We're a small automation builder, and a circuit-breaker start-up wants machines on its lines soon. Its people still place silver tips on contacts by hand and weld them one at a time. I want an enclosed automatic contact welding machine: an operator tips in loose contacts and loose tips, and welded contacts come out, with good ones and doubtful ones in separate bins. Count on 1,000 an hour and 40 machines a year. It's a mid-priced machine: buy in what saves us engineering, but no luxuries. We do sheet metal, milling and assembly, with two fitters and a crane. There's no money for moulds or dies.

The contact is copper, 10 mm wide. Its foot is 28 mm long and 1.2 mm thick, with one end turned up to 8 mm high. The tip is 4 x 4 x 0.8 mm with braze on one face, which must lie down. It sits in a 4.8 mm square seat, 0.4 mm deep, centred 4 mm from the foot's flat end. The process sheet asks for resistance welding with 30 kW of welding power and at least 350 N of squeeze. The handling should also cope with later contacts of up to 50 g.

The customer's bay takes 1.5 m of width, 1.2 m of depth with the doors shut, and 2.2 m of height including any lamp. It has to roll into place, so keep it under 450 kg. The bay has 380 V three-phase on a five-pole 63 A connector, air at 0.5 to 0.6 MPa in 8 mm tube, and cooling water at 4 bar in 6 mm tube. The shop runs from 10 to 40 °C. Operators must see the weld but never reach it while it moves, and a leak must not get to the electrics.

**Design reasoning**

## What 1,000 an hour and 350 N ask for

One contact every 3.6 s is slow enough for a single welding head, and loading the tip while the previous contact is being welded leaves more time for the weld. At 0.5 MPa a 32 mm cylinder gives 804 mm² x 0.5 = 402 N. The structure has to take the worst case: 482 N at 0.6 MPa plus about 57 N of ram weight, or 540 N on the lower electrode.

The tip lies loose in a seat only 0.4 mm deep, so every move that carries it must be gentle.

## Getting a loose tip to the electrodes

| Choice | Taken | Alternative, and why it loses |
|---|---|---|
| Moving the work | One gripper on a 150 mm straight axis | An indexing dial needs an accurate nest at every station, each passing between the electrodes. Its extra speed isn't needed |
| Loading the tip | At the pickup, during the weld | Between the electrodes, about 0.6 s of reaching and dipping would add to every cycle |
| Axis drive | Servo and ball screw | An air cylinder has two end stops, and there are three stations: pickup, drop, weld |
| Welding head | Ram on a straight rail | A 250 mm swinging arm that opens 30 mm moves its face 1.8 mm sideways and tilts it 7° |

The moves in line are lift down and up 0.30 s, jaws 0.15 s, transfer out 0.54 s, ram down and up 0.60 s, and return with the stop at the drop 0.70 s. That is 2.3 s, which leaves 1.3 s for the weld and for valve delays.

## Sorting contacts by their tails

A vibrating bowl lifts the contacts up a spiral. A window in the last quarter drops those that lie lengthwise, and a wiper 1.8 mm above it stops stacked ones. From there a 2 mm slot guides the upright tail. An escapement pushes one contact 20 mm forward, so that its tail stands clear of the queue.

The tips come from a bought 150 mm bowl. A colour sensor and an air jet turn back those that lie braze side up. A suction cup then sets each tip in its seat.

## Force and motion, axis by axis

Moving masses are estimates. Forces are at 0.5 MPa, pushing; air drives pull up to a quarter less.

| Axis | Needs | Has |
|---|---|---|
| Transfer, 400 mm/s | 2.8 kg x 2.5 m/s² = 7 N | 0.18 N m x 2π / 10 mm x 0.9 = 102 N |
| Lift, 30 mm | 0.6 kg, 6 N | 16 mm bore, 100 N |
| Gripper | 50 g at friction 0.2: 1.2 N a jaw | 42 N |
| Tip reach and dip | 0.4 kg, 4 N | 10 mm bore, 39 N |
| Escapement, 20 mm | 0.4 kg slide, 4 N at most | 10 mm bore, 39 N |
| Ram | 350 N | 402 N |
| Sorting flap | Balanced about its shaft | 0.5 N m |

The bowls and the track have bought 100 Hz drives, to be tuned with real contacts.

The transfer's ramps are a quarter of g, so friction and the seat's wall hold the tip. Its motor turns the nut and the screw stands still, so the screw can't whip.

The fingers reach 60 mm from the gripper's middle. At 42 N that is 2.5 N m on jaws rated for 3 N m. At 0.6 MPa it becomes 3.02 N m, just over the rating, so the air unit must be set to 0.5 MPa.

## A head that closes its own force

Cylinder, ram and both electrodes share one axis, so the squeeze puts no moment on the ram's rail. The force returns through two 20 x 140 mm steel cheeks and a 25 mm steel base. In the cheeks, holes apart, the bending stress is 540 N x 146 mm / 130,700 mm³ = 0.6 MPa.

The soft link is the 12 mm aluminium top plate. The cylinder pulls it up 96 mm in front of its first screws: 482 N x 96 mm / 2,590 mm³ = 18 MPa, with about 0.2 mm of lift. That doesn't change the squeeze, which the air pressure sets.

A 63 N/mm spring in the ram keeps the electrode pressing as the braze melts. Without a part, a stop screw holds the electrodes 0.4 mm apart.

A 30 kW inverter feeds a 15 kA transformer behind the head. The bars are 44 x 10 mm copper, and a braided shunt loops behind the ram on more than 50 mm radius. Laminate sheets and bushes insulate both poles from the frame, so no current passes through the steel fingers.

## Pieces, materials and processes

With no dies or moulds and 40 machines a year, nearly everything is sawn, cut, folded, milled, turned or spun.

| Pieces | Material | Process, and what it asks |
|---|---|---|
| Posts, rails, beams, door bars | 6063-T6 | Sawn profile; square ends or mitres, holes from jigs |
| Table, 1,136 x 816 x 20 mm | 6061-T6 | Routed plate; dowel holes reamed at assembly |
| Station brackets, carriage, ram | 6061-T6 | Milled blocks, mostly two set-ups |
| Head base, risers, cheeks | S235 | Milled |
| Track, escapement slide | O1 tool steel | Milled, hardened, ground where contacts or guides rub |
| Slide's guide | Phosphor bronze | Milled |
| Bowl pan and cone | 304 | Spun; round shapes only |
| Bowl wall, ramps, rails | 304 | Laser-cut, some rolled; welded, then lined |
| Holders and busbars | Copper | Milled, turned or laser-cut |
| Insulators | Phenolic laminate | Routed |
| Outer panels, steel doors | DC01 | Laser-cut, some folded; powder-coated |
| Floor, partition, backplate | DX51D | Laser-cut, most folded |
| Windows, 5 mm | Polycarbonate | Routed |
| Sorter and chutes | 304 | Folded sheet, sawn tube and two laser-cut strips |

Guides, air drives, controls, transformer, inverter and tungsten electrodes are bought.

## Keeping hands and water out

Four glazed doors close the front and rear of the upper half, each with a coded switch. Opening one drops the welding contactor, feeders, servo and air supply. A check valve then holds the ram up. The lift and the suction cup have none and may sink, by 30 and 20 mm at most.

The panes have 0.5 mm of play at each edge. Polycarbonate outgrows the aluminium frame by about 0.7 mm over 807 mm and 20 K, and there is 1 mm in all.

Water enters through a side window and stays above the table. A 10 mm kerb and collared grommets hold back a spill, and a valve shuts when no flow returns. What runs down the gap round the drop tube comes out on the bins' side. The switchgear sits below, behind a partition that separates it from the bins.

## Tubes and cables

Most tubes and leads to the carriage and the tip placer rise through a guide on a mast and hang in free loops. That is cheaper than cable chains, but the loops must be watched for chafing.

## Building and servicing it

1. Slide beams and mullions into the long rails, then add floor, posts and feet.
2. Tool the table on trestles: head first, then the stations lined up to its electrodes and dowelled.
3. Crane the table in before the top rails close the frame.
4. Add sorter, bins and switchgear, then roof, panels and doors.

Electrodes sit in split clamps, and the upper one can be set out again by up to 6 mm after dressing. Bins slide out through the front steel doors. The switchgear is behind a screwed rear panel.

## Check against the brief

| Target | Verdict |
|---|---|
| 1.5 x 1.2 x 2.2 m | Width and height met: 1.28 and 1.96. Depth not shown: 1.01 from door handle to rear air gauge leaves 0.19 for the mains plug and its cable's bend. Check that with the customer's plug; if it doesn't fit, the inlet must be recessed or turned |
| Under 450 kg, rolls | Estimated at 370 kg, to be weighed; four castors rated 150 kg each |
| 1,000 an hour | To be tested; moves take 2.3 of 3.6 s, but opening a door to refill the bowl stops the machine, and 3 kg of contacts last about 50 minutes. The cycle must be enough under 3.6 s to make up for these stops, or both bowls need a way to be filled with the doors shut |
| 350 N squeeze | Met by calculation: 402 N; friction and pressure losses to be measured |
| 30 kW at 380 V | Met by the inverter's rating; 63 A carries 41 kW |
| 50 g contacts | Met for gripping and lifting; a new shape needs new feeder tooling |
| Tip braze side down | To be tested |
| Good and doubtful apart | To be tested: the weld monitor sets the flap. Over its raised edge the bare housing would leave 10 mm, enough for a contact 8 mm high to bounce through, so on each side a strip 7 mm high hangs down there and leaves 2.7 mm. It ends 5 mm short of the side walls, to clear the housing's bends, and a contact that lies across the flap with its tail at the wall can still slip through there. The strips must reach the walls, with their upper corners cut off to clear the bends |
| Air and mains connectors | Met |
| Water at 4 bar | Connection met; flow through the narrow holders to be tested |
| 10 to 40 °C | Windows met; cabinet temperature to be tested |
| See the weld, no reach | Sight met from the front right, as the lift's post hides the weld from straight ahead; reach missed, as the glazed doors don't lock: a hand at 1.6 m/s covers the 250 mm to the weld in 0.16 s, and a ram stroke lasts 0.30 s. Their switches must be ones that lock, and let go only once air and drives are off and everything stands still; how fast everything stops is to be tested. Locking ones need more depth than the 12 mm that the present ones fill, so their place, their fixing and the circuit that releases them have to be worked out |
| Leak kept from electrics | Missed on the table, where the transformer, feeder drives and sensor box stand inside the kerb. They and all other electrics that a burst tube can spray, such as the feeders' controller and the valves, need splash-proof covers or cases, with all live parts higher than the kerb's 10 mm, and how they keep cool inside has to be worked out; to be tested with a spill for the switchgear |
| Middle price | Not costed |
| 40 a year with two fitters | Not shown: the hours for each machine have to be worked out, and spinning, turning, grinding, hardening, anodising, plating and powder-coating bought outside |

Known weak spots:

- The seat lets the tip sit up to 0.4 mm off centre.
- The leads of the escapement's two sensors hang over one side of the drop tube's mouth, about 9 mm from a falling contact. Tying them back gains only 2 mm, as they leave their heads toward the tube and need room to bend, so another way round the mouth has to be worked out.
- The bowl's lining eats into the 0.6 mm above a contact's foot, so it must stay thin there.
- A table beam alone would sag 0.9 mm under 1,000 N spread along it. The plate helps, but alignment needs a check once the table is in.
- The steel doors have a lock and no switch. Behind them a hand can reach the bins, the chute mouths and the sorting flap, which pushes about 8 N at its edge. Whether these doors need switches too must be settled in the risk assessment.

The model that follows still has doors without locks, uncovered electrics on the table and strips that end short of the sorter's walls. We can't release the machine until the locks, the covers and the wider strips are in.

design.py (build123d, millimetres) builds the pieces and their assembly, and ends with product, the parts list, where each made piece names the folder of its shop programs. Its other words: bodies: what moves as one, the first standing still; joins: how the copies of a body hold; joints: a tree, each at 0 in the pose drawn; stops: copies that meet at the end of a range; couples: gears, screws, belts and cables; cables: drawn only; order: each copy with the way it comes from, and how far; show: about six seconds of the product at work; yearly: how many are made in a year; spec: the ratings, loads, sizes and flows of such a product; drives: what moves each axis; tools: tool points with their payload; unit: two parts of one bought reducer or screw; tolerances: datums, sizes and fits that matter, by piece. Part 1 of 7:

FILE: design.py
"""Enclosed automatic welder that joins silver tips to circuit-breaker contacts."""

import math
from functools import cache
from itertools import product as crossed

from build123d import *


LEFT, RIGHT, FRONT, BACK, DOWN, UP = (-1, 0, 0), (1, 0, 0), (0, -1, 0), (0, 1, 0), (0, 0, -1), (0, 0, 1)
STAND, HANG = (Align.CENTER, Align.CENTER, Align.MIN), (Align.CENTER, Align.CENTER, Align.MAX)
CUT, HERE = Mode.SUBTRACT, Location()
HALF_TURN, FLIP, ALONG_Y = Rot(0, 0, 180), Rot(0, 180, 0), Rot(0, 0, 90)


def span(middle, width):
    return middle - width / 2, middle + width / 2


def above(start, length):
    return start, start + length


def below(end, length):
    return end - length, end


def grid(*values):
    return list(crossed(*(v if isinstance(v, (tuple, list)) else (v,) for v in values)))


def row(middle, pitch, count):
    return [middle + pitch * (k - (count - 1) / 2) for k in range(count)]


def polar(radius, angle, centre=(0, 0)):
    return centre[0] + radius * math.cos(math.radians(angle)), centre[1] + radius * math.sin(math.radians(angle))


def each(name, count):
    return [f"{name}-{k + 1}" for k in range(count)]


def facing(point, normal, across=None):
    return Plane(origin=point, x_dir=across, z_dir=normal).location


class Block:
    """A piece's outer faces in the machine. The piece is built around its middle, and `at` puts it there."""

    def __init__(self, xs, ys, zs):
        self.xs, self.ys, self.zs = xs, ys, zs
        (self.x0, self.x1), (self.y0, self.y1), (self.z0, self.z1) = xs, ys, zs
        self.x, self.y, self.z = sum(xs) / 2, sum(ys) / 2, sum(zs) / 2
        self.size = self.dx, self.dy, self.dz = self.x1 - self.x0, self.y1 - self.y0, self.z1 - self.z0
        self.at = Pos(self.x, self.y, self.z)


class Screws:
    """A pattern of like screws or fittings, which gives the holes of all pieces that it joins.
    points: where the heads bear; way: where the shanks point; grip: the thickness that they clamp; sink: depth of the counterbore;
    across: the run of the profile's slot, or an elbow's outlet; frames: the assemblies that repeat it. Patterns of one name are numbered on."""

    every = []

    def __init__(self, name, kind, d, length, grip, way, points, sink=0, across=None, frames=(HERE,)):
        self.name, self.kind, self.d, self.length, self.grip, self.sink, self.frames = name, kind, d, length, grip, sink, frames
        self.local, self.first = [], sum(len(other.places) for other in Screws.every if other.name == name)
        self.also(way, points, across)
        Screws.every.append(self)

    def also(self, way, points, across=None):
        self.local += [facing(p, -Vector(way), across) for p in points]
        self.places = [frame * place for frame in self.frames for place in self.local]
        self.names = each(self.name, self.first + len(self.places))[self.first:]
        return self


# Fasteners: ISO metric coarse threads, ISO 273 medium clearance holes
CAP, BUTTON, FLAT, SET = "ISO4762", "ISO7380", "ISO10642", "ISO4026"
G_EIGHTH = 9.73  # ISO 228 pipe thread G1/8
PITCH = {3: 0.5, 4: 0.7, 5: 0.8, 6: 1, 8: 1.25, G_EIGHTH: 0.907, 10: 1.5, 12: 1.75, 16: 2}
TAP_DRILL = {3: 2.5, 4: 3.3, 5: 4.2, 6: 5, 8: 6.8, 10: 8.5, 12: 10.2, 16: 14}
CLEAR = {3: 3.4, 4: 4.5, 5: 5.5, 6: 6.6, 8: 9, 10: 11}
COUNTERBORE = {3: 6.5, 4: 8, 5: 10, 6: 11, 8: 15, 10: 18}
CAP_HEAD = {3: 5.5, 4: 7, 5: 8.5, 6: 10, 8: 13, 10: 16}
BUTTON_HEAD = {4: 7.6, 5: 9.5, 6: 10.5, 8: 14}
SOCKET = {3: 2.5, 4: 3, 5: 4, 6: 5, 8: 6, 10: 8}
SMALL_SOCKET = {3: 2, 4: 2.5, 5: 3, 6: 4, 8: 5}
NUT = {4: (7, 3.2), 5: (8, 4.7), 6: (10, 5.2), 8: (13, 6.8), 16: (24, 14.8)}  # across flats, height
CLINCH = {3: (4.2, 6.4, 1.5), 4: (5.4, 7.9, 2), 5: (6.4, 8.7, 2)}  # self-clinching nuts: hole, body, height
CLINCH_SHANK, LOCK_WASHER_T, WASHER_T, AIR_WAY, WATER_WAY = 1.4, 0.6, 1, 2.5, 3.5
FLAT_HEAD = 2.24  # countersunk head, in diameters
DRILL_POINT = 0.3  # of a 118 degree drill, in diameters
ELBOW = "push-in elbow M5, 4 mm tube, with exhaust throttle"
NIPPLE = "push-in fitting G1/8, 4 mm tube"
WATER_ELBOW = "push-in elbow M6, 6 mm water tube"
WATER_NIPPLE = "push-in fitting M6, 6 mm water tube"
FIBRE = "diffuse fibre sensor head M4, with amplifier 24 V"
COLOUR_FIBRE = "colour fibre sensor head M4, with amplifier 24 V"
BUFFER = "rubber door buffer 16 x 38.5, M6 stud"
SHORT_BUFFER = "rubber door buffer 16 x 20, M6 stud"
STANDOFF = "hexagon standoff M3 x 10, male and female"
HAND_VALVE = "hand air valve 2/2, 4 mm tube, M5 foot stud"
ELBOW_MOUTH, NIPPLE_MOUTH, FIBRE_TAIL = (17, 0, 9), (0, 0, 16), (0, 0, 8)

# ---- Frame: aluminium profiles with 8 mm slots on a 40 mm grid
WIDTH, ROOF_Z = 1280, 1675
DEPTH = 900
POST, POST_R, POST_Z = 70, 40, 75
RAIL, PROFILE_WALL = 40, 2.5
SLOT, LIP, SLOT_WIDE, SLOT_SIDE, SLOT_DEEP, SLOT_FLOOR = 8.2, 4.5, 20, 7, 12.2, 9.6
CORE, KEY_HOLE, CORNER_VOID = 6.8, 7, 5.5
INNER_X, INNER_Y, FACE_Y = WIDTH / 2 - POST, DEPTH / 2 - POST, -DEPTH / 2
RAIL_Y, SIDE_X, BEAM_HALF = DEPTH / 2 - RAIL / 2, INNER_X + RAIL / 2, DEPTH / 2 - RAIL
BOTTOM_Z, MID_Z, TOP_Z = POST_Z + RAIL / 2, 720, ROOF_Z - RAIL / 2
LOW_SLOT_Z, HIGH_SLOT_Z = span(MID_Z, RAIL)
BAY_Z = (BOTTOM_Z + RAIL / 2, MID_Z - RAIL)
MULLION_X = -184
FLOOR_BEAM_X, TABLE_BEAM_X = (-300, 300), (-400, 0, 400)
POST_CORES = ((RAIL / 2, POST - RAIL / 2), (POST - RAIL / 2, RAIL / 2))
POST_AT, POST_CAP_T = Pos(INNER_X, INNER_Y, POST_Z), 8
MIRRORED_POST_AT = Pos(INNER_X, -INNER_Y, POST_Z)
ENDS = (HERE, HALF_TURN)
RAIL_YS, SIDE_XS = (-RAIL_Y, RAIL_Y), (-SIDE_X, SIDE_X)
CORE_XY = [(sx * (INNER_X + u), sy * (INNER_Y + v)) for sx, sy in grid((1, -1), (1, -1)) for u, v in POST_CORES]


def slot_screws(axis, half, points):
    """Button screws in a profile's cores, whose heads slide in the slots of the profiles that it butts against."""
    way = Vector(axis)
    return Screws("Frame screw", BUTTON, 8, 20, LIP, way, [Vector(p) - way * (half + LIP) for p in points]).also(-way, [Vector(p) + way * (half + LIP) for p in points])


LOW_RAIL_SCREWS = slot_screws(RIGHT, INNER_X, grid(0, RAIL_YS, (BOTTOM_Z, LOW_SLOT_Z, HIGH_SLOT_Z)))
TOP_RAIL_SCREWS = slot_screws(RIGHT, INNER_X, grid(0, RAIL_YS, TOP_Z))
SIDE_RAIL_SCREWS = slot_screws(BACK, INNER_Y, grid(SIDE_XS, 0, (BOTTOM_Z, TOP_Z)))
SIDE_MID_SCREWS = slot_screws(BACK, INNER_Y, grid(SIDE_XS, 0, (LOW_SLOT_Z, HIGH_SLOT_Z)))
BEAM_PLACES = grid(FLOOR_BEAM_X, 0, BOTTOM_Z) + grid(TABLE_BEAM_X, 0, LOW_SLOT_Z)
BEAM_SCREWS = slot_screws(BACK, BEAM_HALF, BEAM_PLACES)
MULLION_PLACES, MULLION_L = [(s * MULLION_X, -s * RAIL_Y, sum(BAY_Z) / 2) for s in (1, -1)], BAY_Z[1] - BAY_Z[0]
MULLION_SCREWS = slot_screws(UP, MULLION_L / 2, MULLION_PLACES)
POST_CAP_SCREWS = Screws("Post cap screw", FLAT, 8, 20, POST_CAP_T, DOWN, [(*p, ROOF_Z + POST_CAP_T) for p in CORE_XY])

FOOT_PLATE = Block((450, WIDTH / 2), (355, DEPTH / 2), below(POST_Z, 12))
FOOT_PLATES = [Pos(sx * FOOT_PLATE.x, sy * FOOT_PLATE.y, FOOT_PLATE.z) * Rot(90 - 90 * sy, 90 - 90 * sx, 0) for sx, sy in grid((1, -1), (1, -1))]
FOOT_X, FOOT_Y, FOOT_M, FOOT_D, FOOT_H, FOOT_STUD, FOOT_BALL = SIDE_X, 405, 16, 80, 35, 50, 21
CASTOR_X, CASTOR_Y, CASTOR_PLATE, CASTOR_HOLES, CASTOR_T = 490, 400, 72, 58, 2
WHEEL_D, WHEEL_W, CASTOR_TRAIL, CASTOR_SWIVEL = 50, 26, 20, 10
FEET = grid((FOOT_X, -FOOT_X), (FOOT_Y, -FOOT_Y))
CASTORS = [Pos(x, y, FOOT_PLATE.z0) for x, y in grid((CASTOR_X, -CASTOR_X), (CASTOR_Y, -CASTOR_Y))]
FORKS = [c * Rot(0, 0, 90 + math.copysign(CASTOR_SWIVEL, c.position.X)) for c in CASTORS]
FOOT_POST_SCREWS = Screws("Foot plate post screw", CAP, 8, 25, FOOT_PLATE.dz, UP, [(*p, FOOT_PLATE.z0) for p in CORE_XY])
FOOT_RAIL_SCREWS = Screws("Foot plate rail screw", CAP, 6, 20, FOOT_PLATE.dz, UP, grid((545, -545), RAIL_YS, FOOT_PLATE.z0), across=RIGHT).also(UP, grid(SIDE_XS, (366, -366), FOOT_PLATE.z0), BACK)
CASTOR_SCREWS = Screws("Castor screw", BUTTON, 6, 12, CASTOR_T, UP, grid(span(0, CASTOR_HOLES), span(0, CASTOR_HOLES), -CASTOR_T), frames=CASTORS)

# ---- Table, floor, roof and panels
GAP, SHEET, PANE_T, SIDE_FACE = 2, 1.5, 5, INNER_X + RAIL
TABLE = Block(span(0, 2 * (INNER_X - GAP)), span(0, 2 * (BEAM_HALF - GAP)), above(MID_Z, 20))
TABLE_Z = TABLE.z1
TABLE_SCREWS = Screws("Table screw", CAP, 6, 25, TABLE.dz - 6, DOWN, grid(TABLE_BEAM_X, (-380, 380), TABLE_Z - 6), sink=6, across=BACK)
GROMMETS, GROMMET_D, GROMMET_BORE, GROMMET_GRIP = ((-90, 190), (520, 240), (-528, -360), (528, -360)), 50, 44, 0.4
KERB_W, KERB_H = 8, 10  # a kerb round the table and a collar on each grommet keep spilt water out of the base
LONG_KERB = Block(TABLE.xs, above(TABLE.y0, KERB_W), above(TABLE_Z, KERB_H))
SHORT_KERB = Block(above(TABLE.x0, KERB_W), span(0, TABLE.dy - 2 * KERB_W), LONG_KERB.zs)
FLOOR = Block(span(0, 2 * (SIDE_FACE - GAP)), span(0, 800), above(BAY_Z[0], 2))
FLOOR_SCREWS = Screws("Panel screw", BUTTON, 5, 12, FLOOR.dz, DOWN, grid(FLOOR_BEAM_X, (-200, 30), FLOOR.z1), across=BACK)
FLOOR_EDGE_SCREWS = Screws("Panel screw", BUTTON, 5, 12, FLOOR.dz, DOWN, grid(SIDE_XS, (-250, 250), FLOOR.z1), across=BACK)
ROOF = Block(span(0, 2 * SIDE_FACE), span(0, DEPTH), above(ROOF_Z, SHEET))
ROOF_SCREWS = Screws("Panel screw", BUTTON, 5, 12, SHEET, DOWN, grid(SIDE_XS, row(0, 280, 3), ROOF.z1), across=BACK)
SIDE_Y, SIDE_SCREW_Y = span(0, 2 * (INNER_Y - GAP)), row(0, 330, 3)
SIDE_PANEL = Block(above(SIDE_FACE, SHEET), SIDE_Y, (POST_Z + 5, MID_Z - 5))
SIDE_WINDOW = Block(above(SIDE_FACE, PANE_T), SIDE_Y, (MID_Z + 5, ROOF_Z - 5))
SIDE_PANEL_SCREWS = Screws("Panel screw", BUTTON, 5, 12, SHEET, LEFT, grid(SIDE_PANEL.x1, SIDE_SCREW_Y, (BOTTOM_Z, LOW_SLOT_Z)), across=BACK, frames=ENDS)
LARGE_WASHER_D, LARGE_WASHER_T = 15, 1  # ISO 7093, M5
WINDOW_GRIP = PANE_T + LARGE_WASHER_T
WINDOW_SCREWS = Screws("Window screw", BUTTON, 5, 16, WINDOW_GRIP, LEFT, grid(SIDE_FACE + WINDOW_GRIP, SIDE_SCREW_Y, (HIGH_SLOT_Z, TOP_Z)), across=BACK, frames=ENDS)
WINDOW_BLOCK_Z = span(SIDE_WINDOW.z, 305)  # two blocks on each post hold the windows' upright edges
WINDOW_BLOCK = Block(below(SIDE_FACE, 30), below(INNER_Y, 25), span(WINDOW_BLOCK_Z[0], 20))
WINDOW_BLOCKS = [end * Pos(WINDOW_BLOCK.x, s * WINDOW_BLOCK.y, z) * Rot(90 - 90 * s, 0, 0) for end, s, z in grid(ENDS, (1, -1), WINDOW_BLOCK_Z)]
WINDOW_BLOCK_SCREWS = Screws("Window block screw", CAP, 5, 35, WINDOW_BLOCK.dy, BACK, grid(SIDE_X, WINDOW_BLOCK.y0, WINDOW_BLOCK_Z), across=UP, frames=ENDS).also(FRONT, grid(SIDE_X, -WINDOW_BLOCK.y0, WINDOW_BLOCK_Z), UP)
WINDOW_EDGE_SCREWS = Screws("Window screw", BUTTON, 5, 16, WINDOW_GRIP, LEFT, grid(SIDE_FACE + WINDOW_GRIP, span(0, 2 * WINDOW_BLOCK.y0 + 16), WINDOW_BLOCK_Z), frames=ENDS)
WINDOW_HOLE = 7  # leaves the polycarbonate room to grow
FAN, FAN_T, FAN_HOLES, FAN_Z, VENT_W, VENT_PITCH = 120, 38, 105, 480, 5, 10
FAN_AT = facing((SIDE_FACE, 0, FAN_Z), LEFT, BACK)
FANS, FAN_NUT_H = [FAN_AT, HALF_TURN * FAN_AT * Pos(0, 0, FAN_T) * FLIP], 5  # the right one blows out past the inverter, the left one draws in
FAN_SCREWS = Screws("Fan screw", CAP, 4, 45, SHEET + FAN_T, LEFT, grid(SIDE_PANEL.x1, span(0, FAN_HOLES), span(FAN_Z, FAN_HOLES)), frames=ENDS)
REAR_PANEL = Block((-SIDE_X - 9, 9 - MULLION_X), above(-FACE_Y, SHEET), SIDE_PANEL.zs)  # the switchgear's cover
REAR_SCREWS = Screws("Panel screw", BUTTON, 5, 12, SHEET, FRONT, grid(span(REAR_PANEL.x, 260), REAR_PANEL.y1, (BOTTOM_Z, LOW_SLOT_Z)), across=RIGHT).also(FRONT, grid((-SIDE_X, -MULLION_X), REAR_PANEL.y1, span(REAR_PANEL.z, 480)), UP)
LOWER_Z = (BAY_Z[0] + GAP, BAY_Z[1] - GAP)
FRONT_PANEL = Block((-INNER_X, MULLION_X - RAIL / 2), above(FACE_Y, 32), LOWER_Z)
FRONT_PANEL_SCREW_Z = span(FRONT_PANEL.z, 400)
FRONT_PANEL_SCREWS = Screws("Panel screw", BUTTON, 5, 12, SHEET, LEFT, grid(FRONT_PANEL.x0 + SHEET, -RAIL_Y, FRONT_PANEL_SCREW_Z), across=UP).also(RIGHT, grid(FRONT_PANEL.x1 - SHEET, -RAIL_Y, FRONT_PANEL_SCREW_Z), UP)
SERVICE_PANEL, SERVICE_T = Block((-FRONT_PANEL.x1, INNER_X), below(-FACE_Y, 34), LOWER_Z), 3  # stays on, with the mains inlet, the isolator and the air unit
SERVICE_SCREW_Z = row(SERVICE_PANEL.z, 220, 3)
SERVICE_SCREWS = Screws("Panel screw", BUTTON, 5, 12, SERVICE_T, LEFT, grid(SERVICE_PANEL.x0 + SERVICE_T, RAIL_Y, SERVICE_SCREW_Z), across=UP).also(RIGHT, grid(SERVICE_PANEL.x1 - SERVICE_T, RAIL_Y, SERVICE_SCREW_Z), UP)

# ---- Glazed doors: each has its origin in the middle of its face, and its hinges on +x
DOOR_W, DOOR_H, DOOR_T, DOOR_BAR = INNER_X - 2 * GAP, TOP_Z - RAIL / 2 - MID_Z - RAIL - 2 * GAP, 20, 40
DOOR_X, DOOR_Z = INNER_X / 2, MID_Z + RAIL + GAP + DOOR_H / 2
GLAZING_W, GLAZING_DEEP, GLAZING_PLAY = 5.4, 8.5, 0.5
HOLLOW_W, FRONT_WALL, BACK_WALL = 18, 6, 5.7  # both walls take M5 threads
RIGHT_DOOR, PANEL_DOOR = Pos(DOOR_X, FACE_Y, DOOR_Z), Pos(-DOOR_X, FACE_Y, DOOR_Z) * FLIP
PLAIN_DOORS = [RIGHT_DOOR, HALF_TURN * RIGHT_DOOR, HALF_TURN * PANEL_DOOR]  # the rear pair is like the front pair
DOORS = [*PLAIN_DOORS, PANEL_DOOR]
STILE_X, DOOR_RAIL_Z = (DOOR_W - DOOR_BAR) / 2, (DOOR_H - DOOR_BAR) / 2
HINGE_STILE_AT, HANDLE_STILE_AT = Pos(STILE_X, DOOR_T / 2, 0) * Rot(0, 90, 0), Pos(-STILE_X, DOOR_T / 2, 0) * Rot(0, -90, 0)
DOOR_RAILS = [Pos(0, DOOR_T / 2, DOOR_RAIL_Z), Pos(0, DOOR_T / 2, -DOOR_RAIL_Z) * FLIP]
CLEAT_LEG, CLEAT_W, CLEAT_T, CLEAT_HOLE = 55, 17.6, 8, 40
CLEATS = [facing((sx * STILE_X, DOOR_T - BACK_WALL - CLEAT_T / 2, sz * DOOR_RAIL_Z), (0, -sx * sz, 0), (-sx, 0, 0)) for sx, sz in grid((1, -1), (1, -1))]
CLEAT_SCREWS = Screws("Cleat screw, thread lock", BUTTON, 5, 12, BACK_WALL, FRONT, grid(span(0, 2 * STILE_X), DOOR_T, span(0, 2 * (DOOR_RAIL_Z - CLEAT_HOLE))) + grid(span(0, 2 * (STILE_X - CLEAT_HOLE)), DOOR_T, span(0, 2 * DOOR_RAIL_Z)), frames=DOORS)
IN_SLOT = GLAZING_DEEP - GLAZING_PLAY
PANE_W, PANE_H = DOOR_W - 2 * (DOOR_BAR - IN_SLOT), DOOR_H - 2 * (DOOR_BAR - IN_SLOT)
PANE = Block(span(0, PANE_W), span(DOOR_T / 2, PANE_T), span(0, PANE_H))
HINGE_W, HINGE_H, HINGE_T, HINGE_HOLES, KNUCKLE_R, HINGE_PIN = 30, 48, 5, 28, 4.8, 4
HINGE_X, HINGE_Z = DOOR_W / 2 + GAP, span(0, 680)
HINGE_SCREW_Z = [z for hinge in HINGE_Z for z in span(hinge, HINGE_HOLES)]
POST_HINGE_SCREWS = Screws("Post hinge screw", FLAT, 5, 16, HINGE_T, BACK, grid(HINGE_X + RAIL / 2, -HINGE_T, HINGE_SCREW_Z), across=UP, frames=DOORS)
STILE_HINGE_SCREWS = Screws("Stile hinge screw", FLAT, 5, 12, HINGE_T, BACK, grid(HINGE_X - RAIL / 2, -HINGE_T, HINGE_SCREW_Z), frames=DOORS)
HANDLE_L, HANDLE_D, HANDLE_OUT = 80, 10, 28
HANDLE_AT = Pos(-STILE_X, 0, 0)
HANDLE_SCREWS = Screws("Handle screw", BUTTON, 4, 30, DOOR_T, FRONT, grid(-STILE_X, DOOR_T, span(0, HANDLE_L)), frames=DOORS)
TARGET_L, TARGET_W, TARGET_T, TARGET_HOLES, TARGET_UP = 40, 24, 7, 22, 335  # the door switch's coded magnet
TARGET_X = span(0, 2 * (DOOR_X - STILE_X))
DOOR_STOP = Block(span(0, 90), above(-BEAM_HALF, 5), (1500, ROOF_Z - 5))
TARGETS = [Block(span(x, TARGET_W), above(FACE_Y + DOOR_T, TARGET_T), span(DOOR_Z + TARGET_UP, TARGET_L)) for x in TARGET_X]
SWITCH_GAP = 1  # each door shuts on two buffers, short of its switch
SWITCHES = [Block(t.xs, (t.y1 + SWITCH_GAP, DOOR_STOP.y0), span(t.z, 56)) for t in TARGETS]
TARGET_SCREWS = Screws("Target screw", FLAT, 4, 12, TARGET_T, FRONT, grid(TARGET_X, TARGETS[0].y1, span(TARGETS[0].z, TARGET_HOLES)), frames=ENDS)
SWITCH_SCREWS = Screws("Door switch screw", BUTTON, 4, 16, DOOR_STOP.dy, FRONT, grid(TARGET_X, DOOR_STOP.y1, span(SWITCHES[0].z, 40)), frames=ENDS)
DOOR_STOP_SCREWS = Screws("Door stop screw", BUTTON, 5, 16, DOOR_STOP.dy, FRONT, grid(span(0, 60), DOOR_STOP.y1, TOP_Z), across=RIGHT, frames=ENDS)
BUFFER_D, BUFFER_L = 16, {BUFFER: RAIL - SHEET, SHORT_BUFFER: RAIL - DOOR_T}
SILL_STOP = Block(DOOR_STOP.xs, above(FACE_Y + DOOR_T + BUFFER_L[BUFFER], 20), above(TABLE_Z, 54))
SILL_STOP_SCREWS = Screws("Sill stop screw", CAP, 5, 60, SILL_STOP.dz - 6, DOWN, grid(span(0, 72), SILL_STOP.y, SILL_STOP.z1 - 6), sink=6, frames=ENDS)
TOP_BUFFERS = Screws("Top buffer", SHORT_BUFFER, 6, 6, 0, BACK, grid(TARGET_X, DOOR_STOP.y0, DOOR_Z + DOOR_RAIL_Z), frames=ENDS)
SILL_BUFFERS = Screws("Sill buffer", BUFFER, 6, 6, 0, BACK, grid(TARGET_X, SILL_STOP.y0, DOOR_Z - DOOR_RAIL_Z), frames=ENDS)

# ---- Operator panel in the left door
CROSS_BAR = Block(span(-DOOR_X, DOOR_W - 2 * DOOR_BAR), above(FACE_Y, DOOR_T), span(1186, DOOR_BAR))
PANE_Y, PANEL_STILE_X = span(CROSS_BAR.y, PANE_T), span(-DOOR_X, 2 * STILE_X)
PANEL = Block(span(-DOOR_X, PANE_W), PANE_Y, (CROSS_BAR.z1 - IN_SLOT, DOOR_Z + PANE_H / 2))
SHORT_PANE = Block(PANEL.xs, PANE_Y, (DOOR_Z - PANE_H / 2, CROSS_BAR.z0 + IN_SLOT))
STRAP_L, STRAP_HOLES = 60, 40
STRAPS = [Block(span(x, STRAP_L), above(CROSS_BAR.y1, 3), span(CROSS_BAR.z, 20)) for x in CROSS_BAR.xs]
STRAP_SCREWS = Screws("Strap screw, thread lock", BUTTON, 5, 10, STRAPS[0].dy, FRONT, grid([x for s in STRAPS for x in span(s.x, STRAP_HOLES)], STRAPS[0].y1, CROSS_BAR.z))
GUARD, GUARD_FLANGE = Block(span(-DOOR_X, 550), above(CROSS_BAR.y1, 60), (1215, 1500)), 28
GUARD_SCREWS = Screws("Guard screw, thread lock", BUTTON, 5, 8, SHEET, FRONT, grid(PANEL_STILE_X, GUARD.y0 + SHEET, span(GUARD.z + 10, 220)))
SCREEN_W, SCREEN_H, BEZEL_T, SCREEN_CUT, SCREEN_DEEP, DISPLAY = 280, 180, 6, (260, 162), 36, (230, 126)
SCREEN_AT = facing((-DOOR_X, PANEL.y0, 1388), FRONT, RIGHT)
CLAMP_L, CLAMP_W, CLAMP_BACK = 14, 12, 17
SCREEN_CLAMPS = [SCREEN_AT * Pos(x, sy * (SCREEN_CUT[1] / 2 - 1), -CLAMP_BACK) * Rot(0, 0, 90 - 90 * sy) for x, sy in grid(span(0, 180), (1, -1))]
CLAMP_SCREWS = Screws("Screen clamp screw", CAP, 4, 20, 6, UP, [(0, CLAMP_L - 5, CLAMP_BACK - PANE_T - 20)], frames=SCREEN_CLAMPS)
BUTTON_HOLE, BUTTON_M, BEZEL_D, BEZEL_H, MUSHROOM_D, LEGEND_T = 22.3, 22, 29.5, 10, 40, 1  # IEC 60947-5-1, 22 mm
START_AT, KEY_AT, STOP_AT = BUTTONS = [facing((x, PANEL.y0 - LEGEND_T, 1252), FRONT, RIGHT) for x in row(-DOOR_X, 111, 3)]

# ---- Steel doors: each has its origin on its hinge line
SPLIT_X, LOWER_T, LIP_W, LOWER_HINGE_Z = 203, 20, 14, span(0, 430)
LATCH_DOOR = Block((MULLION_X + RAIL / 2 + GAP, SPLIT_X - 1.5), above(FACE_Y, LOWER_T), LOWER_Z)
LIP_DOOR = Block((SPLIT_X + 1.5, INNER_X - GAP), LATCH_DOOR.ys, LOWER_Z)
LOWER_DOORS = [Pos(LATCH_DOOR.x0 - GAP, FACE_Y - HINGE_T, LATCH_DOOR.z) * FLIP, Pos(INNER_X, FACE_Y - HINGE_T, LIP_DOOR.z)]
HINGES = [door * Pos(HINGE_X, -HINGE_T, z) for door in DOORS for z in HINGE_Z] + [door * Pos(0, 0, z) for door in LOWER_DOORS for z in LOWER_HINGE_Z]
LOWER_SCREW_Z = [z for hinge in LOWER_HINGE_Z for z in span(hinge, HINGE_HOLES)]
FRAME_HINGE_SCREWS = Screws("Frame hinge screw", FLAT, 5, 16, HINGE_T, BACK, grid(RAIL / 2, 0, LOWER_SCREW_Z), across=UP, frames=LOWER_DOORS)
SKIN_HINGE_SCREWS = Screws("Skin hinge screw", FLAT, 5, 12, HINGE_T + SHEET, BACK, grid(-RAIL / 2, 0, LOWER_SCREW_Z), frames=LOWER_DOORS)
LATCH_X, LATCH_Z, LATCH_W, LATCH_H, LATCH_T, LATCH_DROP, LATCH_FLATS = 153, 418, 34, 85, 4, 24, 20
LATCH_AT = facing((LATCH_X, FACE_Y, LATCH_Z), FRONT, RIGHT)
KEEPER_BAR = Block((166, 243), above(-BEAM_HALF, 5), SIDE_PANEL.zs)
LATCH_DEEP = KEEPER_BAR.y1 - FACE_Y + 0.2
KEEPER_BAR_SCREWS = Screws("Keeper bar screw", BUTTON, 5, 16, KEEPER_BAR.dy, FRONT, grid(span(KEEPER_BAR.x, 44), KEEPER_BAR.y1, (BOTTOM_Z, LOW_SLOT_Z)), across=RIGHT)
BUFFERS = Screws("Door buffer", BUFFER, 6, 6, 0, BACK, grid(span(SPLIT_X, 50), KEEPER_BAR.y0, 560))

# ---- Signal lamp
LAMP_X, LAMP_Y, LAMP_D, LAMP_LENS_D, LAMP_FLANGE, LAMP_HOLE = 560, -340, 48, 54, 4, 12
LAMP_STEM, LAMP_RING, LAMP_TUBE, LAMP_CAP = 72, 27, 122, 62
LAMP_NICHE = (24, 32, 5)  # the arch at its foot: width, height, depth
LAMP_M, LAMP_SPIGOT = 42, 8  # its tiers screw together
ROOF_GROMMET_BORE, ROOF_GROMMET_D, ROOF_GROMMET_LIP = 8, 16, 2
LAMP_AT = Pos(LAMP_X, LAMP_Y, ROOF.z1)
LAMP_SCREWS = Screws("Lamp screw", BUTTON, 4, 10, SHEET, UP, grid(LAMP_X, span(LAMP_Y, 30), ROOF_Z))

# ---- The work and its path
CARRIER_W, CARRIER_L, CARRIER_T, CARRIER_H, PAD_IN = 10, 28, 1.2, 8, 4  # the fixed contact: a foot with an upright tail
TIP, TIP_T, TIP_R = 4, 0.8, 1.4
SEAT, SEAT_DEEP = 4.8, 0.4  # coined into the pad: it keeps the loose tip in place on the way to the electrodes
SEAT_Z = CARRIER_T - SEAT_DEEP
WELD_X, WELD_Y, WELD_Z = 230, -200, 920
ESCAPE_STROKE, TRANSFER_STROKE, LIFT_STROKE, JAW_STROKE, REACH_STROKE, DIP_STROKE, RAM_STROKE, FLAP_SWING = 20, 150, 30, 5, 75, 20, 30, 90
JAW_RESERVE = 0.5  # each jaw meets the tail so far before the end of its stroke
OVERRUN = 6  # the carriage's shock absorbers begin at its end stations, and stop it within this
RAM_OUT = 12  # how far the ram stands below its top
TO_TIP, JAW_OPEN = RAM_STROKE - RAM_OUT, JAW_STROKE - JAW_RESERVE
BOWL_TWIST, TRACK_THROW = 0.2, 0.15  # each way
PICK_X, PICK_Z = WELD_X - TRANSFER_STROKE, WELD_Z - LIFT_STROKE
TRANSFER_OUT = 70  # how far the carriage stands from the pickup
CARRIER_X, CARRIER_Y = PICK_X + TRANSFER_OUT, WELD_Y + PAD_IN - CARRIER_L / 2
TAIL_Y, TRACK_Y = CARRIER_Y - (CARRIER_L - CARRIER_T) / 2, CARRIER_Y + ESCAPE_STROKE
QUEUE_PITCH, QUEUE = 10.5, 28
STEP_DOWN = 0.3  # at each hand-over of the feeders; set with shims under their drives
TRACK_Z = PICK_Z + STEP_DOWN
OUTLET_Z = TRACK_Z + STEP_DOWN
TAIL_SLOT, GROOVE_W = 2, CARRIER_L + 3.5  # a slot guides each carrier by its tail; the foot runs free in a groove that is wider than its diagonal
TAIL_WAY = span(TAIL_Y + ESCAPE_STROKE, TAIL_SLOT)
GROOVE_Y = TAIL_WAY[0] + GROOVE_W / 2

# ---- Bowl feeder
BOWL_X, BOWL_Z, BOWL_T = -400, 848, 2
WALL_R, WALL_TOP, RAMP_W = 120, 938, 30
BOWL_Y = TRACK_Y + WALL_R - CARRIER_L / 2
BOWL_AT, BOWL_FLOOR_AT = Pos(BOWL_X, BOWL_Y, BOWL_Z), Pos(BOWL_X, BOWL_Y, BOWL_Z + BOWL_T)
PAN_R, PAN_FLAT_R, PAN_KNEE, PAN_H, PAN_BEND = 170, 128, 18, 36, 8
RIM_Z, RIM_START, RIM_ARC = (876, 912), -22, 312
RAMPS, RAMP_ARC, RAMP_RISE, RAMP_STEP = 5, 90, 9, 1.5  # each ramp ends a step above the next
RAMP_TILT = math.degrees(math.atan2(RAMP_RISE / 2, (WALL_R - RAMP_W / 2) * math.sin(math.radians(RAMP_ARC / 2))))
RAMP_PLACES = [Pos(BOWL_X, BOWL_Y, OUTLET_Z + RAMP_STEP - RAMP_RISE / 2 - k * (RAMP_RISE - RAMP_STEP)) * Rot(0, 0, -90 - RAMP_ARC * (k + 0.5)) * Rot(RAMP_TILT, 0, 0) for k in reversed(range(RAMPS))]
LEAD_IN_T, LEAD_IN_ARC, LEAD_IN_SLOPE, LEAD_IN_EDGE = 4, 36, 5, 0.2  # takes the parts up to the first ramp; its edge is welded and dressed flush with the floor
LEAD_IN_AT = BOWL_FLOOR_AT * Rot(0, 0, -90 - RAMPS * RAMP_ARC - LEAD_IN_ARC)
DROP_OUT_R, DROP_OUT_START, DROP_OUT_ARC = (95, 116), -20, 45  # broadside parts bridge this window under the wiper; those that lie or turn lengthwise fall through
WIPER_L, WIPER_H, WIPER_GAP, WIPER_NOTCH, WIPER_ANGLE = 95, 24, 1.8, (5, 9.5), 52  # passes single flat parts, tail to the wall, and leads the rest over the ramp's edge
WIPER_AT = RAMP_PLACES[-1] * Pos(WALL_R, 0, 0) * Rot(0, 0, 90 + WIPER_ANGLE) * Rot(90, 0, 0)
TAIL_RAIL_AT, TAIL_RAIL_W, TAIL_RAIL_T, TAIL_RAIL_OUT, TAIL_RAIL_R = RAMP_PLACES[-1] * Pos(0, 0, WIPER_GAP), 8, 3, 16, WALL_R - 2.2  # keeps the tails at the wall from the wiper to the outlet
BOWL_JET_ANGLE, BOWL_JET_Z, BOWL_JET_D = 25, 881, 2.5  # blows piled parts off the spiral, over the tails of the others
BOWL_JET_AT = facing((*polar(WALL_R + BOWL_T, BOWL_JET_ANGLE, (BOWL_X, BOWL_Y)), BOWL_JET_Z), (*polar(1, BOWL_JET_ANGLE), 0), UP)
OUTLET = Block((BOWL_X, BOWL_X + 168), span(GROOVE_Y, GROOVE_W + 2 * SHEET), (OUTLET_Z - SHEET, OUTLET_Z + 9))
OUTLET_COVER = Block((OUTLET.x0 + TAIL_RAIL_OUT + 1, OUTLET.x1), (TAIL_WAY[1], OUTLET.y1 - SHEET), above(OUTLET_Z + 1.7, 3))  # one foot can't ride up on another under it
EXIT_START, EXIT_ARC, EXIT_H = -91, 49, 20
CONE_R, CONE_TOP_R, HUB_D, HUB_H, BOWL_HOLE = 70, 24, 36, 12, 11
DRIVE_D, DRIVE_TOP_D, DRIVE_TOP_T, DRIVE_BASE_T, MOUNT_D, MOUNT_H, MOUNT_R, MOUNT_THREAD = 210, 190, 12, 24, 30, 15, 75, 11
LEAF_R, LEAF_W, LEAF_T, LEAF_L, LEAF_LEAN, LEAF_SEAT, COIL_H, AIR_GAP = 76, 26, 3, 56, 20, 16, 44, 0.8
DRIVE_AT, DRIVE_H = Pos(BOWL_X, BOWL_Y, TABLE_Z), BOWL_Z - TABLE_Z
THIRDS = (0, 120, 240)
LEAF_AT = Pos(LEAF_R, 0, (MOUNT_H + DRIVE_BASE_T + DRIVE_H - DRIVE_TOP_T) / 2) * Rot(LEAF_LEAN, 0, 0)
BOWL_SCREWS = Screws("Bowl screw, thread lock", BUTTON, 6, 12, BOWL_T, DOWN, [(*polar(45, a + 60, (BOWL_X, BOWL_Y)), BOWL_Z + BOWL_T) for a in THIRDS])  # under the cone
BOWL_JET = Screws("Air elbow", ELBOW, 5, 4, 0, DOWN, [(0, 0, NUT[5][1])], across=RIGHT, frames=[BOWL_JET_AT])
BOWL_BOLT = Screws("Bowl bolt, thread lock", CAP, 10, 30, 2 * BOWL_T + HUB_H, DOWN, [(BOWL_X, BOWL_Y, BOWL_Z + 2 * BOWL_T + HUB_H)])
DRIVE_SCREWS = Screws("Bowl drive screw, thread lock", CAP, 6, 30, TABLE.dz, UP, [(*polar(MOUNT_R, a, (BOWL_X, BOWL_Y)), TABLE.z0) for a in THIRDS])

# ---- Straight track on its vibrator
TRACK = Block((OUTLET.x1 + 1, PICK_X - CARRIER_W / 2 - 1), (TRACK_Y - 19, TRACK_Y + 27), (TRACK_Z - 12, TRACK_Z + 2))
TRACK_FLARE, FLARE_LEDGE = (2, 12), 0.2  # a flare is so much wider each side, and so long
HOLD_DOWN = Block(TRACK.xs, (TAIL_WAY[1], TRACK.y1), above(TRACK.z1, 3))
VIBRATOR = Block(span(-105, 106), span(TRACK.y, 50), below(TRACK.z0, 83))
RISER = Block(span(VIBRATOR.x, 150), span(TRACK.y, 70), (TABLE_Z, VIBRATOR.z0))
VIBRATOR_FOOT, VIBRATOR_TOP = 8, 10
HOLD_DOWN_SCREWS = Screws("Hold-down screw, thread lock", BUTTON, 4, 10, HOLD_DOWN.dz, DOWN, grid(row(TRACK.x, 90, 4), TRACK.y1 - 6, HOLD_DOWN.z1))
TRACK_SCREWS = Screws("Track screw, thread lock", CAP, 4, 12, 6, DOWN, grid(row(VIBRATOR.x, 40, 3), TRACK.y, TRACK.z0 + 6), sink=6)
VIBRATOR_SCREWS = Screws("Vibrator screw, thread lock", CAP, 5, 16, VIBRATOR_FOOT, DOWN, grid(span(RISER.x, 126), span(RISER.y, 36), RISER.z1 + VIBRATOR_FOOT))
RISER_SCREWS = Screws("Riser screw", CAP, 8, 35, TABLE.dz, UP, grid(span(RISER.x, 90), RISER.y, TABLE.z0))
TRACK_SENSOR = Screws("Track sensor", FIBRE, 4, 3, 0, DOWN, [(-195, TRACK_Y + 6, HOLD_DOWN.z1)])

# ---- Escapement
POCKET_PLAY, POCKET_FLARE, POCKET_TOP, SLIDE_PLAY, KEEPER_PLAY = 0.2, (1, 3), PICK_Z + 2.5, 0.05, 0.15
SLIDE_X = PICK_X + CARRIER_W / 2  # the back of the pocket
WAY_W, WAY_DEEP, NECK_W = 34, 6, 2 * (CARRIER_W - POCKET_PLAY)  # the first carrier stands proud of the neck, so the second stays outside it
GUIDE = Block(span(SLIDE_X, 58), (-240, WELD_Y + REACH_STROKE - 10), (850, 868))
SLIDE = Block(span(SLIDE_X, WAY_W - 2 * SLIDE_PLAY), (-215, GUIDE.y1 - 2), (GUIDE.z1 - WAY_DEEP, POCKET_TOP))
KEEPER = Block((SLIDE_X + NECK_W / 2 + 0.8, GUIDE.x1), GUIDE.ys, above(GUIDE.z1, 4))
KEEPERS = [KEEPER.at, Pos(2 * SLIDE_X - KEEPER.x, KEEPER.y, KEEPER.z) * FLIP]
KEEPER_X, KEEPER_Y = span(SLIDE_X, 46), (*span(TAIL_Y, 17), GUIDE.y1 - 10)
SENSOR_BLOCK = Block(span(KEEPER_X[1], 12), above(TAIL_Y - 13.5, 40), above(KEEPER.z1, 30))
ESCAPE_STAND = Block(span(SLIDE_X, 40), span(GUIDE.y, 80), (TABLE_Z, GUIDE.z0))
TIP_Z, CHUTE_DEEP = PICK_Z + SEAT_Z, 1.1  # under the chute's cover, one tip can't ride up on another
NEST = Block(span(SLIDE_X, 38), above(GUIDE.y1, 14), (GUIDE.z0, TIP_Z + CHUTE_DEEP))
PUSHER_Z, PUSHER_NOSE, PUSHER_PITCH, PUSHER_D, PUSHER_L, PUSHER_ROD = 877, 12, 1.25, 15, 62, 4  # ISO 6432, 10 mm bore
PUSHER_AT = facing((SLIDE_X, NEST.y1, PUSHER_Z), FRONT, RIGHT)
ROD_OUT, ROD_THREAD = NEST.y1 - SLIDE.y1, 12
KEEPER_SCREWS = Screws("Keeper screw", BUTTON, 4, 12, KEEPER.dz, DOWN, grid(KEEPER_X[0], KEEPER_Y, KEEPER.z1) + grid(KEEPER_X[1], KEEPER_Y[2], KEEPER.z1))
SENSOR_SCREWS = Screws("Sensor block screw", CAP, 4, 40, SENSOR_BLOCK.dz + KEEPER.dz, DOWN, grid(KEEPER_X[1], KEEPER_Y[:2], SENSOR_BLOCK.z1))
GUIDE_SCREWS = Screws("Guide screw", CAP, 6, 16, 5, DOWN, grid(SLIDE_X, span(GUIDE.y, 56), GUIDE.z0 + 5), sink=7)
NEST_SCREWS = Screws("Nest screw", CAP, 5, 25, NEST.dy, FRONT, grid(span(SLIDE_X, 16), NEST.y1, GUIDE.z0 + 5.5))
ESCAPE_STAND_SCREWS = Screws("Escapement stand screw", CAP, 8, 35, TABLE.dz, UP, grid(SLIDE_X, span(GUIDE.y, 50), TABLE.z0))
POCKET_SENSORS = Screws("Pocket sensor", FIBRE, 4, 27, 0, LEFT, grid(SENSOR_BLOCK.x1, above(TAIL_Y, ESCAPE_STROKE), PICK_Z + 5.5))  # they see a seated carrier's tail from 2 mm, at the pickup and at the track
PIN_D, PIN_L = 6, 20  # dowels of the stations that hand the work over
STAND_PINS, GUIDE_PINS = ([Pos(SLIDE_X + 13 * s, GUIDE.y + 33 * s, z) for s in (1, -1)] for z in ESCAPE_STAND.zs)
PUSHER_PORTS = Screws("Throttle elbow", ELBOW, 5, 4, 0, LEFT, grid(SLIDE_X + PUSHER_D / 2, span(NEST.y1 + PUSHER_L / 2, PUSHER_L - 11), PUSHER_Z), across=DOWN)

# ---- Tip feeder and tip placer
NEST_Y, NEST_FLARE, CHUTE_Z = WELD_Y + REACH_STROKE, (0.7, 1.8), TIP_Z + STEP_DOWN
TIP_BOWL_D, TIP_LEDGE_R, TIP_BOWL_Z, TIP_BOWL_H, TIP_DRIVE_D, TIP_BOWL_Y = 150, 70, 862, 40, 130, 30
TIP_DRIVE_AT, TIP_BOWL_AT = Pos(PICK_X + TIP_LEDGE_R, TIP_BOWL_Y, TABLE_Z), Pos(PICK_X + TIP_LEDGE_R, TIP_BOWL_Y, TIP_BOWL_Z)
TIP_CHUTE = Block((PICK_X - 12, PICK_X + 6), (NEST.y1 + 0.7, TIP_BOWL_Y), (CHUTE_Z - 5, CHUTE_Z + CHUTE_DEEP))
CHUTE_COVER = Block((TIP_CHUTE.x0, PICK_X + 1), (NEST_Y + TIP / 2 + 0.4, TIP_CHUTE.y1), above(TIP_CHUTE.z1, SHEET))  # reaches over the nest, and keeps the second tip down
TIP_GROOVE, CHUTE_SCREW_X = TIP + 0.3, PICK_X - 7
TIP_CHUTE_SCREWS = Screws("Tip chute screw, thread lock", CAP, 3, 12, SHEET + TIP_CHUTE.dz, DOWN, grid(CHUTE_SCREW_X, span(TIP_BOWL_Y - 20, 24), CHUTE_COVER.z1))
CHUTE_COVER_SCREWS = Screws("Chute cover screw, thread lock", CAP, 3, 6, SHEET, DOWN, grid(CHUTE_SCREW_X, span(TIP_CHUTE.y0 + 40, 54), CHUTE_COVER.z1))
TIP_DRIVE_SCREWS = Screws("Tip feeder screw, thread lock", CAP, 6, 30, TABLE.dz, UP, [(*polar(45, a, (PICK_X + TIP_LEDGE_R, TIP_BOWL_Y)), TABLE.z0) for a in THIRDS])
CHECK_ANGLE, CHECK_Z = 135, CHUTE_Z - TIP_BOWL_Z - 2.5  # on the bowl's last ledge, a tip that shows its braze side is blown back
CHECK_AT = TIP_BOWL_AT * Rot(0, 0, CHECK_ANGLE)
IN_CHECK = CHECK_AT.inverse() * TIP_BOWL_AT
CHECK_BOSS = Block(above(TIP_BOWL_D / 2 - 1, 16), span(0, 22), below(TIP_BOWL_H, 22))
FACE_BRACKET = Block((TIP_LEDGE_R - 6, CHECK_BOSS.x1), CHECK_BOSS.ys, above(TIP_BOWL_H, 3))
FACE_BRACKET_SCREWS = Screws("Face bracket screw, thread lock", CAP, 3, 8, FACE_BRACKET.dz, DOWN, grid(CHECK_BOSS.x + 1, span(0, 12), FACE_BRACKET.z1), frames=[CHECK_AT])
FACE_SENSOR = Screws("Tip face sensor", COLOUR_FIBRE, 4, 10, 0, DOWN, [(TIP_LEDGE_R, 0, FACE_BRACKET.z1)], frames=[CHECK_AT])
TIP_JET, TIP_JET_D = Screws("Air elbow", ELBOW, 5, 4, 0, LEFT, [(CHECK_BOSS.x1, 0, CHECK_Z + 0.6)], across=UP, frames=[CHECK_AT]), 1
SMALL_SLIDE = (32, 16, 8)  # width, body, table of the 10 mm slide tables
END_PLATE, REACH_L, DIP_L, REACH_Z, DIP_Z, CUP_L = 8, 140, 55, 1000, 995, 28
ADJUSTER_W, CUP_BUFFER_L, CUP_GIVE, CUP_STEM = 8, 16, 3, 2.5
ARM = Block(span(PICK_X, 12), (NEST_Y - 8, NEST_Y + 12), (TIP_Z + TIP_T + DIP_STROKE + CUP_L, 1002))
ADAPTER = Block(above(ARM.x1 + sum(SMALL_SLIDE[1:]), 6), (NEST_Y - 16, NEST_Y + 50), span(DIP_Z + 2, 42))
TIP_STAND = Block(above(ADAPTER.x1 + sum(SMALL_SLIDE[1:]), 25), (-110, -55), (TABLE_Z, 1024))
REACH_AT, DIP_AT = facing((TIP_STAND.x0, -45, REACH_Z), LEFT, FRONT), facing((ADAPTER.x0, NEST_Y, DIP_Z), LEFT, DOWN)
CUP_AT = Pos(PICK_X, NEST_Y, ARM.z0)
TIP_STAND_SCREWS = Screws("Tip stand screw", CAP, 8, 35, TABLE.dz, UP, grid(TIP_STAND.x, span(TIP_STAND.y, 20), TABLE.z0))
TIP_STAND_PINS = [Pos(TIP_STAND.x, y, TABLE_Z) for y in span(TIP_STAND.y, 42)]
REACH_SCREWS = Screws("Reach slide screw", CAP, 5, 35, TIP_STAND.dx, LEFT, grid(TIP_STAND.x1, span(TIP_STAND.y, 34), REACH_Z))
ADAPTER_SCREWS = Screws("Adapter screw", CAP, 4, 12, ADAPTER.dx, RIGHT, grid(ADAPTER.x0, span(NEST_Y + 34, 16), span(REACH_Z, 20)))
DIP_SCREWS = Screws("Dip slide screw", FLAT, 4, 12, ADAPTER.dx, LEFT, grid(ADAPTER.x1, NEST_Y, span(DIP_Z, 20)))
ARM_SCREWS = Screws("Suction arm screw, thread lock", CAP, 4, 16, ARM.dx, RIGHT, grid(ARM.x0, NEST_Y, span(DIP_Z - 8, 16)))
VACUUM_PORT = Screws("Air elbow", ELBOW, 5, 4, 0, FRONT, [(PICK_X, ARM.y1, ARM.z0 + 16)], across=LEFT)
REACH_PORTS = Screws("Throttle elbow", ELBOW, 5, 4, 0, RIGHT, grid(-REACH_L / 2, span(0, 16), SMALL_SLIDE[1] / 2), across=UP, frames=[REACH_AT])
DIP_PORTS = Screws("Throttle elbow", ELBOW, 5, 4, 0, RIGHT, grid(-DIP_L / 2, span(0, 16), SMALL_SLIDE[1] / 2), across=UP, frames=[DIP_AT])

# ---- Transfer, lift and gripper
FINGER_REACH, CARRIAGE_BACK = 60, 20
GRIPPER_X = CARRIER_X - FINGER_REACH
RUNNER_X = GRIPPER_X - CARRIAGE_BACK
TRANSFER_X = RUNNER_X - TRANSFER_OUT + TRANSFER_STROKE / 2
BEAM = Block(span(TRANSFER_X, 234), span(-315, 40), (849, 874))
MINI_RAIL = dict(length=230, width=15, height=10, pitch=40, holes=6, screw=3, sink=4.5, total=16, block=(58.8, 43.4, 32), bolts=(25, 25))  # miniature rail 15, long block
MINI_RAIL_AT, RUNNER_AT = Pos(TRANSFER_X, BEAM.y, BEAM.z1), Pos(RUNNER_X, BEAM.y, BEAM.z1)
CARRIAGE = Block((35, 160), (-352, -250), above(BEAM.z1 + MINI_RAIL["total"], 25))
LEG = Block(above(BEAM.x1, 12), (-356, -252), (TABLE_Z, CARRIAGE.z0 - 2))
LEGS = [LEG.at, Pos(BEAM.x0 - LEG.dx / 2, LEG.y, LEG.z)]
SERVO = Block(above(RUNNER_X - 33, 56), span(-272, 42), below(CARRIAGE.z0 - 1, 42))  # NEMA 17 flange; it runs along a fixed ball screw, and stops at the pickup, the drop tube and the weld
SERVO_HOLES, SERVO_PILOT, SERVO_PILOT_H = 31, 22, 2
SERVO_BRACKET = Block(above(SERVO.x1, 10), SERVO.ys, (SERVO.z0, CARRIAGE.z0))
SPINDLE_D, SPINDLE_M, SPINDLE_STUD, SPINDLE_NUT_H = 10, 6, 22, 7  # clamped in the left leg while the motor stands there, and free in the right one
SPINDLE_AT = facing((BEAM.x0, SERVO.y, SERVO.z), RIGHT)
DOG = Block(span(RUNNER_X, 34), above(CARRIAGE.y0, 14), below(CARRIAGE.z0, 22))
SHOCK_M, SHOCK_L, SHOCK_Z = 8, 56, DOG.z0 + 8
SHOCKS = [facing((TRANSFER_X + s * ((TRANSFER_STROKE + DOG.dx) / 2 + OVERRUN), DOG.y, SHOCK_Z), (s, 0, 0), UP) for s in (1, -1)]
SHOCK_NUTS = [facing((TRANSFER_X + s * BEAM.dx / 2, DOG.y, SHOCK_Z), (-s, 0, 0), UP) for s in (1, -1)]
LIFT_SLIDE, LIFT_L = (40, 22, 10), 80
LIFT_POST = Block(below(CARRIAGE.x1, 30), below(CARRIAGE.y1, 20), (CARRIAGE.z1, 1024))
LIFT_PLATE = Block((GRIPPER_X - LIFT_SLIDE[0] / 2, LIFT_POST.x1), below(LIFT_POST.y0, 10), (979, 1028))
LIFT_Z = 1025
LIFT_AT = facing((GRIPPER_X, LIFT_PLATE.y0, LIFT_Z), FRONT, DOWN)
JAW_L = 30
FINGER = Block((GRIPPER_X - JAW_L / 2, CARRIER_X + 4), above(TAIL_Y + CARRIER_T / 2, 10), (WELD_Z + 3, WELD_Z + CARRIER_H))  # both poles are insulated from the frame, so no current takes this way
JAW = Block(span(GRIPPER_X, JAW_L), FINGER.ys, above(FINGER.z1, 10))
GRIPPER, GRIPPER_GUIDE = Block(span(GRIPPER_X, 28), span(TAIL_Y, 42), (JAW.z0 + 5, 983)), (50, 8)
BUFFER_PLATE = Block((GRIPPER_X - 10, GRIPPER_X + 30), span(CARRIAGE.y0 - 1, 30), above(CARRIAGE.z1, 8))
LIFT_SHOCK_Y = CARRIAGE.y0 - 7

BRACKET = Block(span(GRIPPER_X, 32), (LIFT_SHOCK_Y - 6, GRIPPER.y0), below(LIFT_Z - LIFT_L / 2 - END_PLATE, 12))
SHOCKS.append(facing((GRIPPER_X, LIFT_SHOCK_Y, BRACKET.z0 - LIFT_STROKE), DOWN, RIGHT))  # sets the height of the fingers at the pickup
SHOCK_NUTS.append(facing((GRIPPER_X, LIFT_SHOCK_Y, BUFFER_PLATE.z1), UP, RIGHT))
OTHER_JAW = Pos(GRIPPER_X, TAIL_Y, 0) * HALF_TURN * Pos(-GRIPPER_X, -TAIL_Y, 0)
FRONT_FINGER_AT, FINGER_TIP_W, FINGER_TAPER = Pos(FINGER.x, 2 * TAIL_Y - FINGER.y, FINGER.z), 5, 30
FINGER_PIN_D, FINGER_PIN_L = 3, 8  # they take the fingers' moment
FINGER_PINS = [jaw * Pos(x, FINGER.y, FINGER.z1) for jaw, x in grid((HERE, OTHER_JAW), span(GRIPPER_X, 22))]
LEG_PINS = [Pos(LEG.x, y, TABLE_Z) for y in span(LEG.y, 88)]
TABLE_PINS = STAND_PINS + TIP_STAND_PINS + LEG_PINS
LEG_SCREWS = Screws("Leg screw", CAP, 6, 30, TABLE.dz, UP, grid([leg.position.X for leg in LEGS], span(LEG.y, 60), TABLE.z0))
TRANSFER_BEAM_SCREWS = Screws("Transfer beam screw", CAP, 6, 25, LEG.dx, LEFT, grid(LEG.x1, span(BEAM.y, 22), BEAM.z - 3)).also(RIGHT, grid(BEAM.x0 - LEG.dx, span(BEAM.y, 22), BEAM.z - 3))
SERVO_SCREWS = Screws("Transfer motor screw", CAP, 3, 10, SERVO_BRACKET.dx - 4, LEFT, grid(SERVO_BRACKET.x1 - 4, span(SERVO.y, SERVO_HOLES), span(SERVO.z, SERVO_HOLES)), sink=4)
MINI_RAIL_SCREWS = Screws("Transfer rail screw", CAP, 3, 10, MINI_RAIL["height"] - MINI_RAIL["sink"], DOWN, grid(row(TRANSFER_X, MINI_RAIL["pitch"], MINI_RAIL["holes"]), BEAM.y, BEAM.z1 + MINI_RAIL["height"] - MINI_RAIL["sink"]))
RUNNER_SCREWS = Screws("Runner screw", CAP, 3, 20, 16.5, DOWN, grid(span(RUNNER_X, MINI_RAIL["bolts"][0]), span(BEAM.y, MINI_RAIL["bolts"][1]), CARRIAGE.z0 + 16.5), sink=8.5)
SERVO_BRACKET_SCREWS = Screws("Motor bracket screw", CAP, 4, 25, 17, DOWN, grid(SERVO_BRACKET.x, span(SERVO.y, 16), CARRIAGE.z0 + 17), sink=8)
BUFFER_PLATE_SCREWS = Screws("Buffer plate screw", CAP, 4, 16, BUFFER_PLATE.dz, DOWN, grid(span(BUFFER_PLATE.x + 2, 22), DOG.y, BUFFER_PLATE.z1))
DOG_SCREWS = Screws("Dog screw", CAP, 5, 25, 19, DOWN, grid(span(RUNNER_X, 18), DOG.y, CARRIAGE.z0 + 19), sink=6)
LIFT_POST_SCREWS = Screws("Lift post screw", CAP, 5, 30, 19, UP, grid(span(LIFT_POST.x, 16), LIFT_POST.y, CARRIAGE.z1 - 19), sink=6)
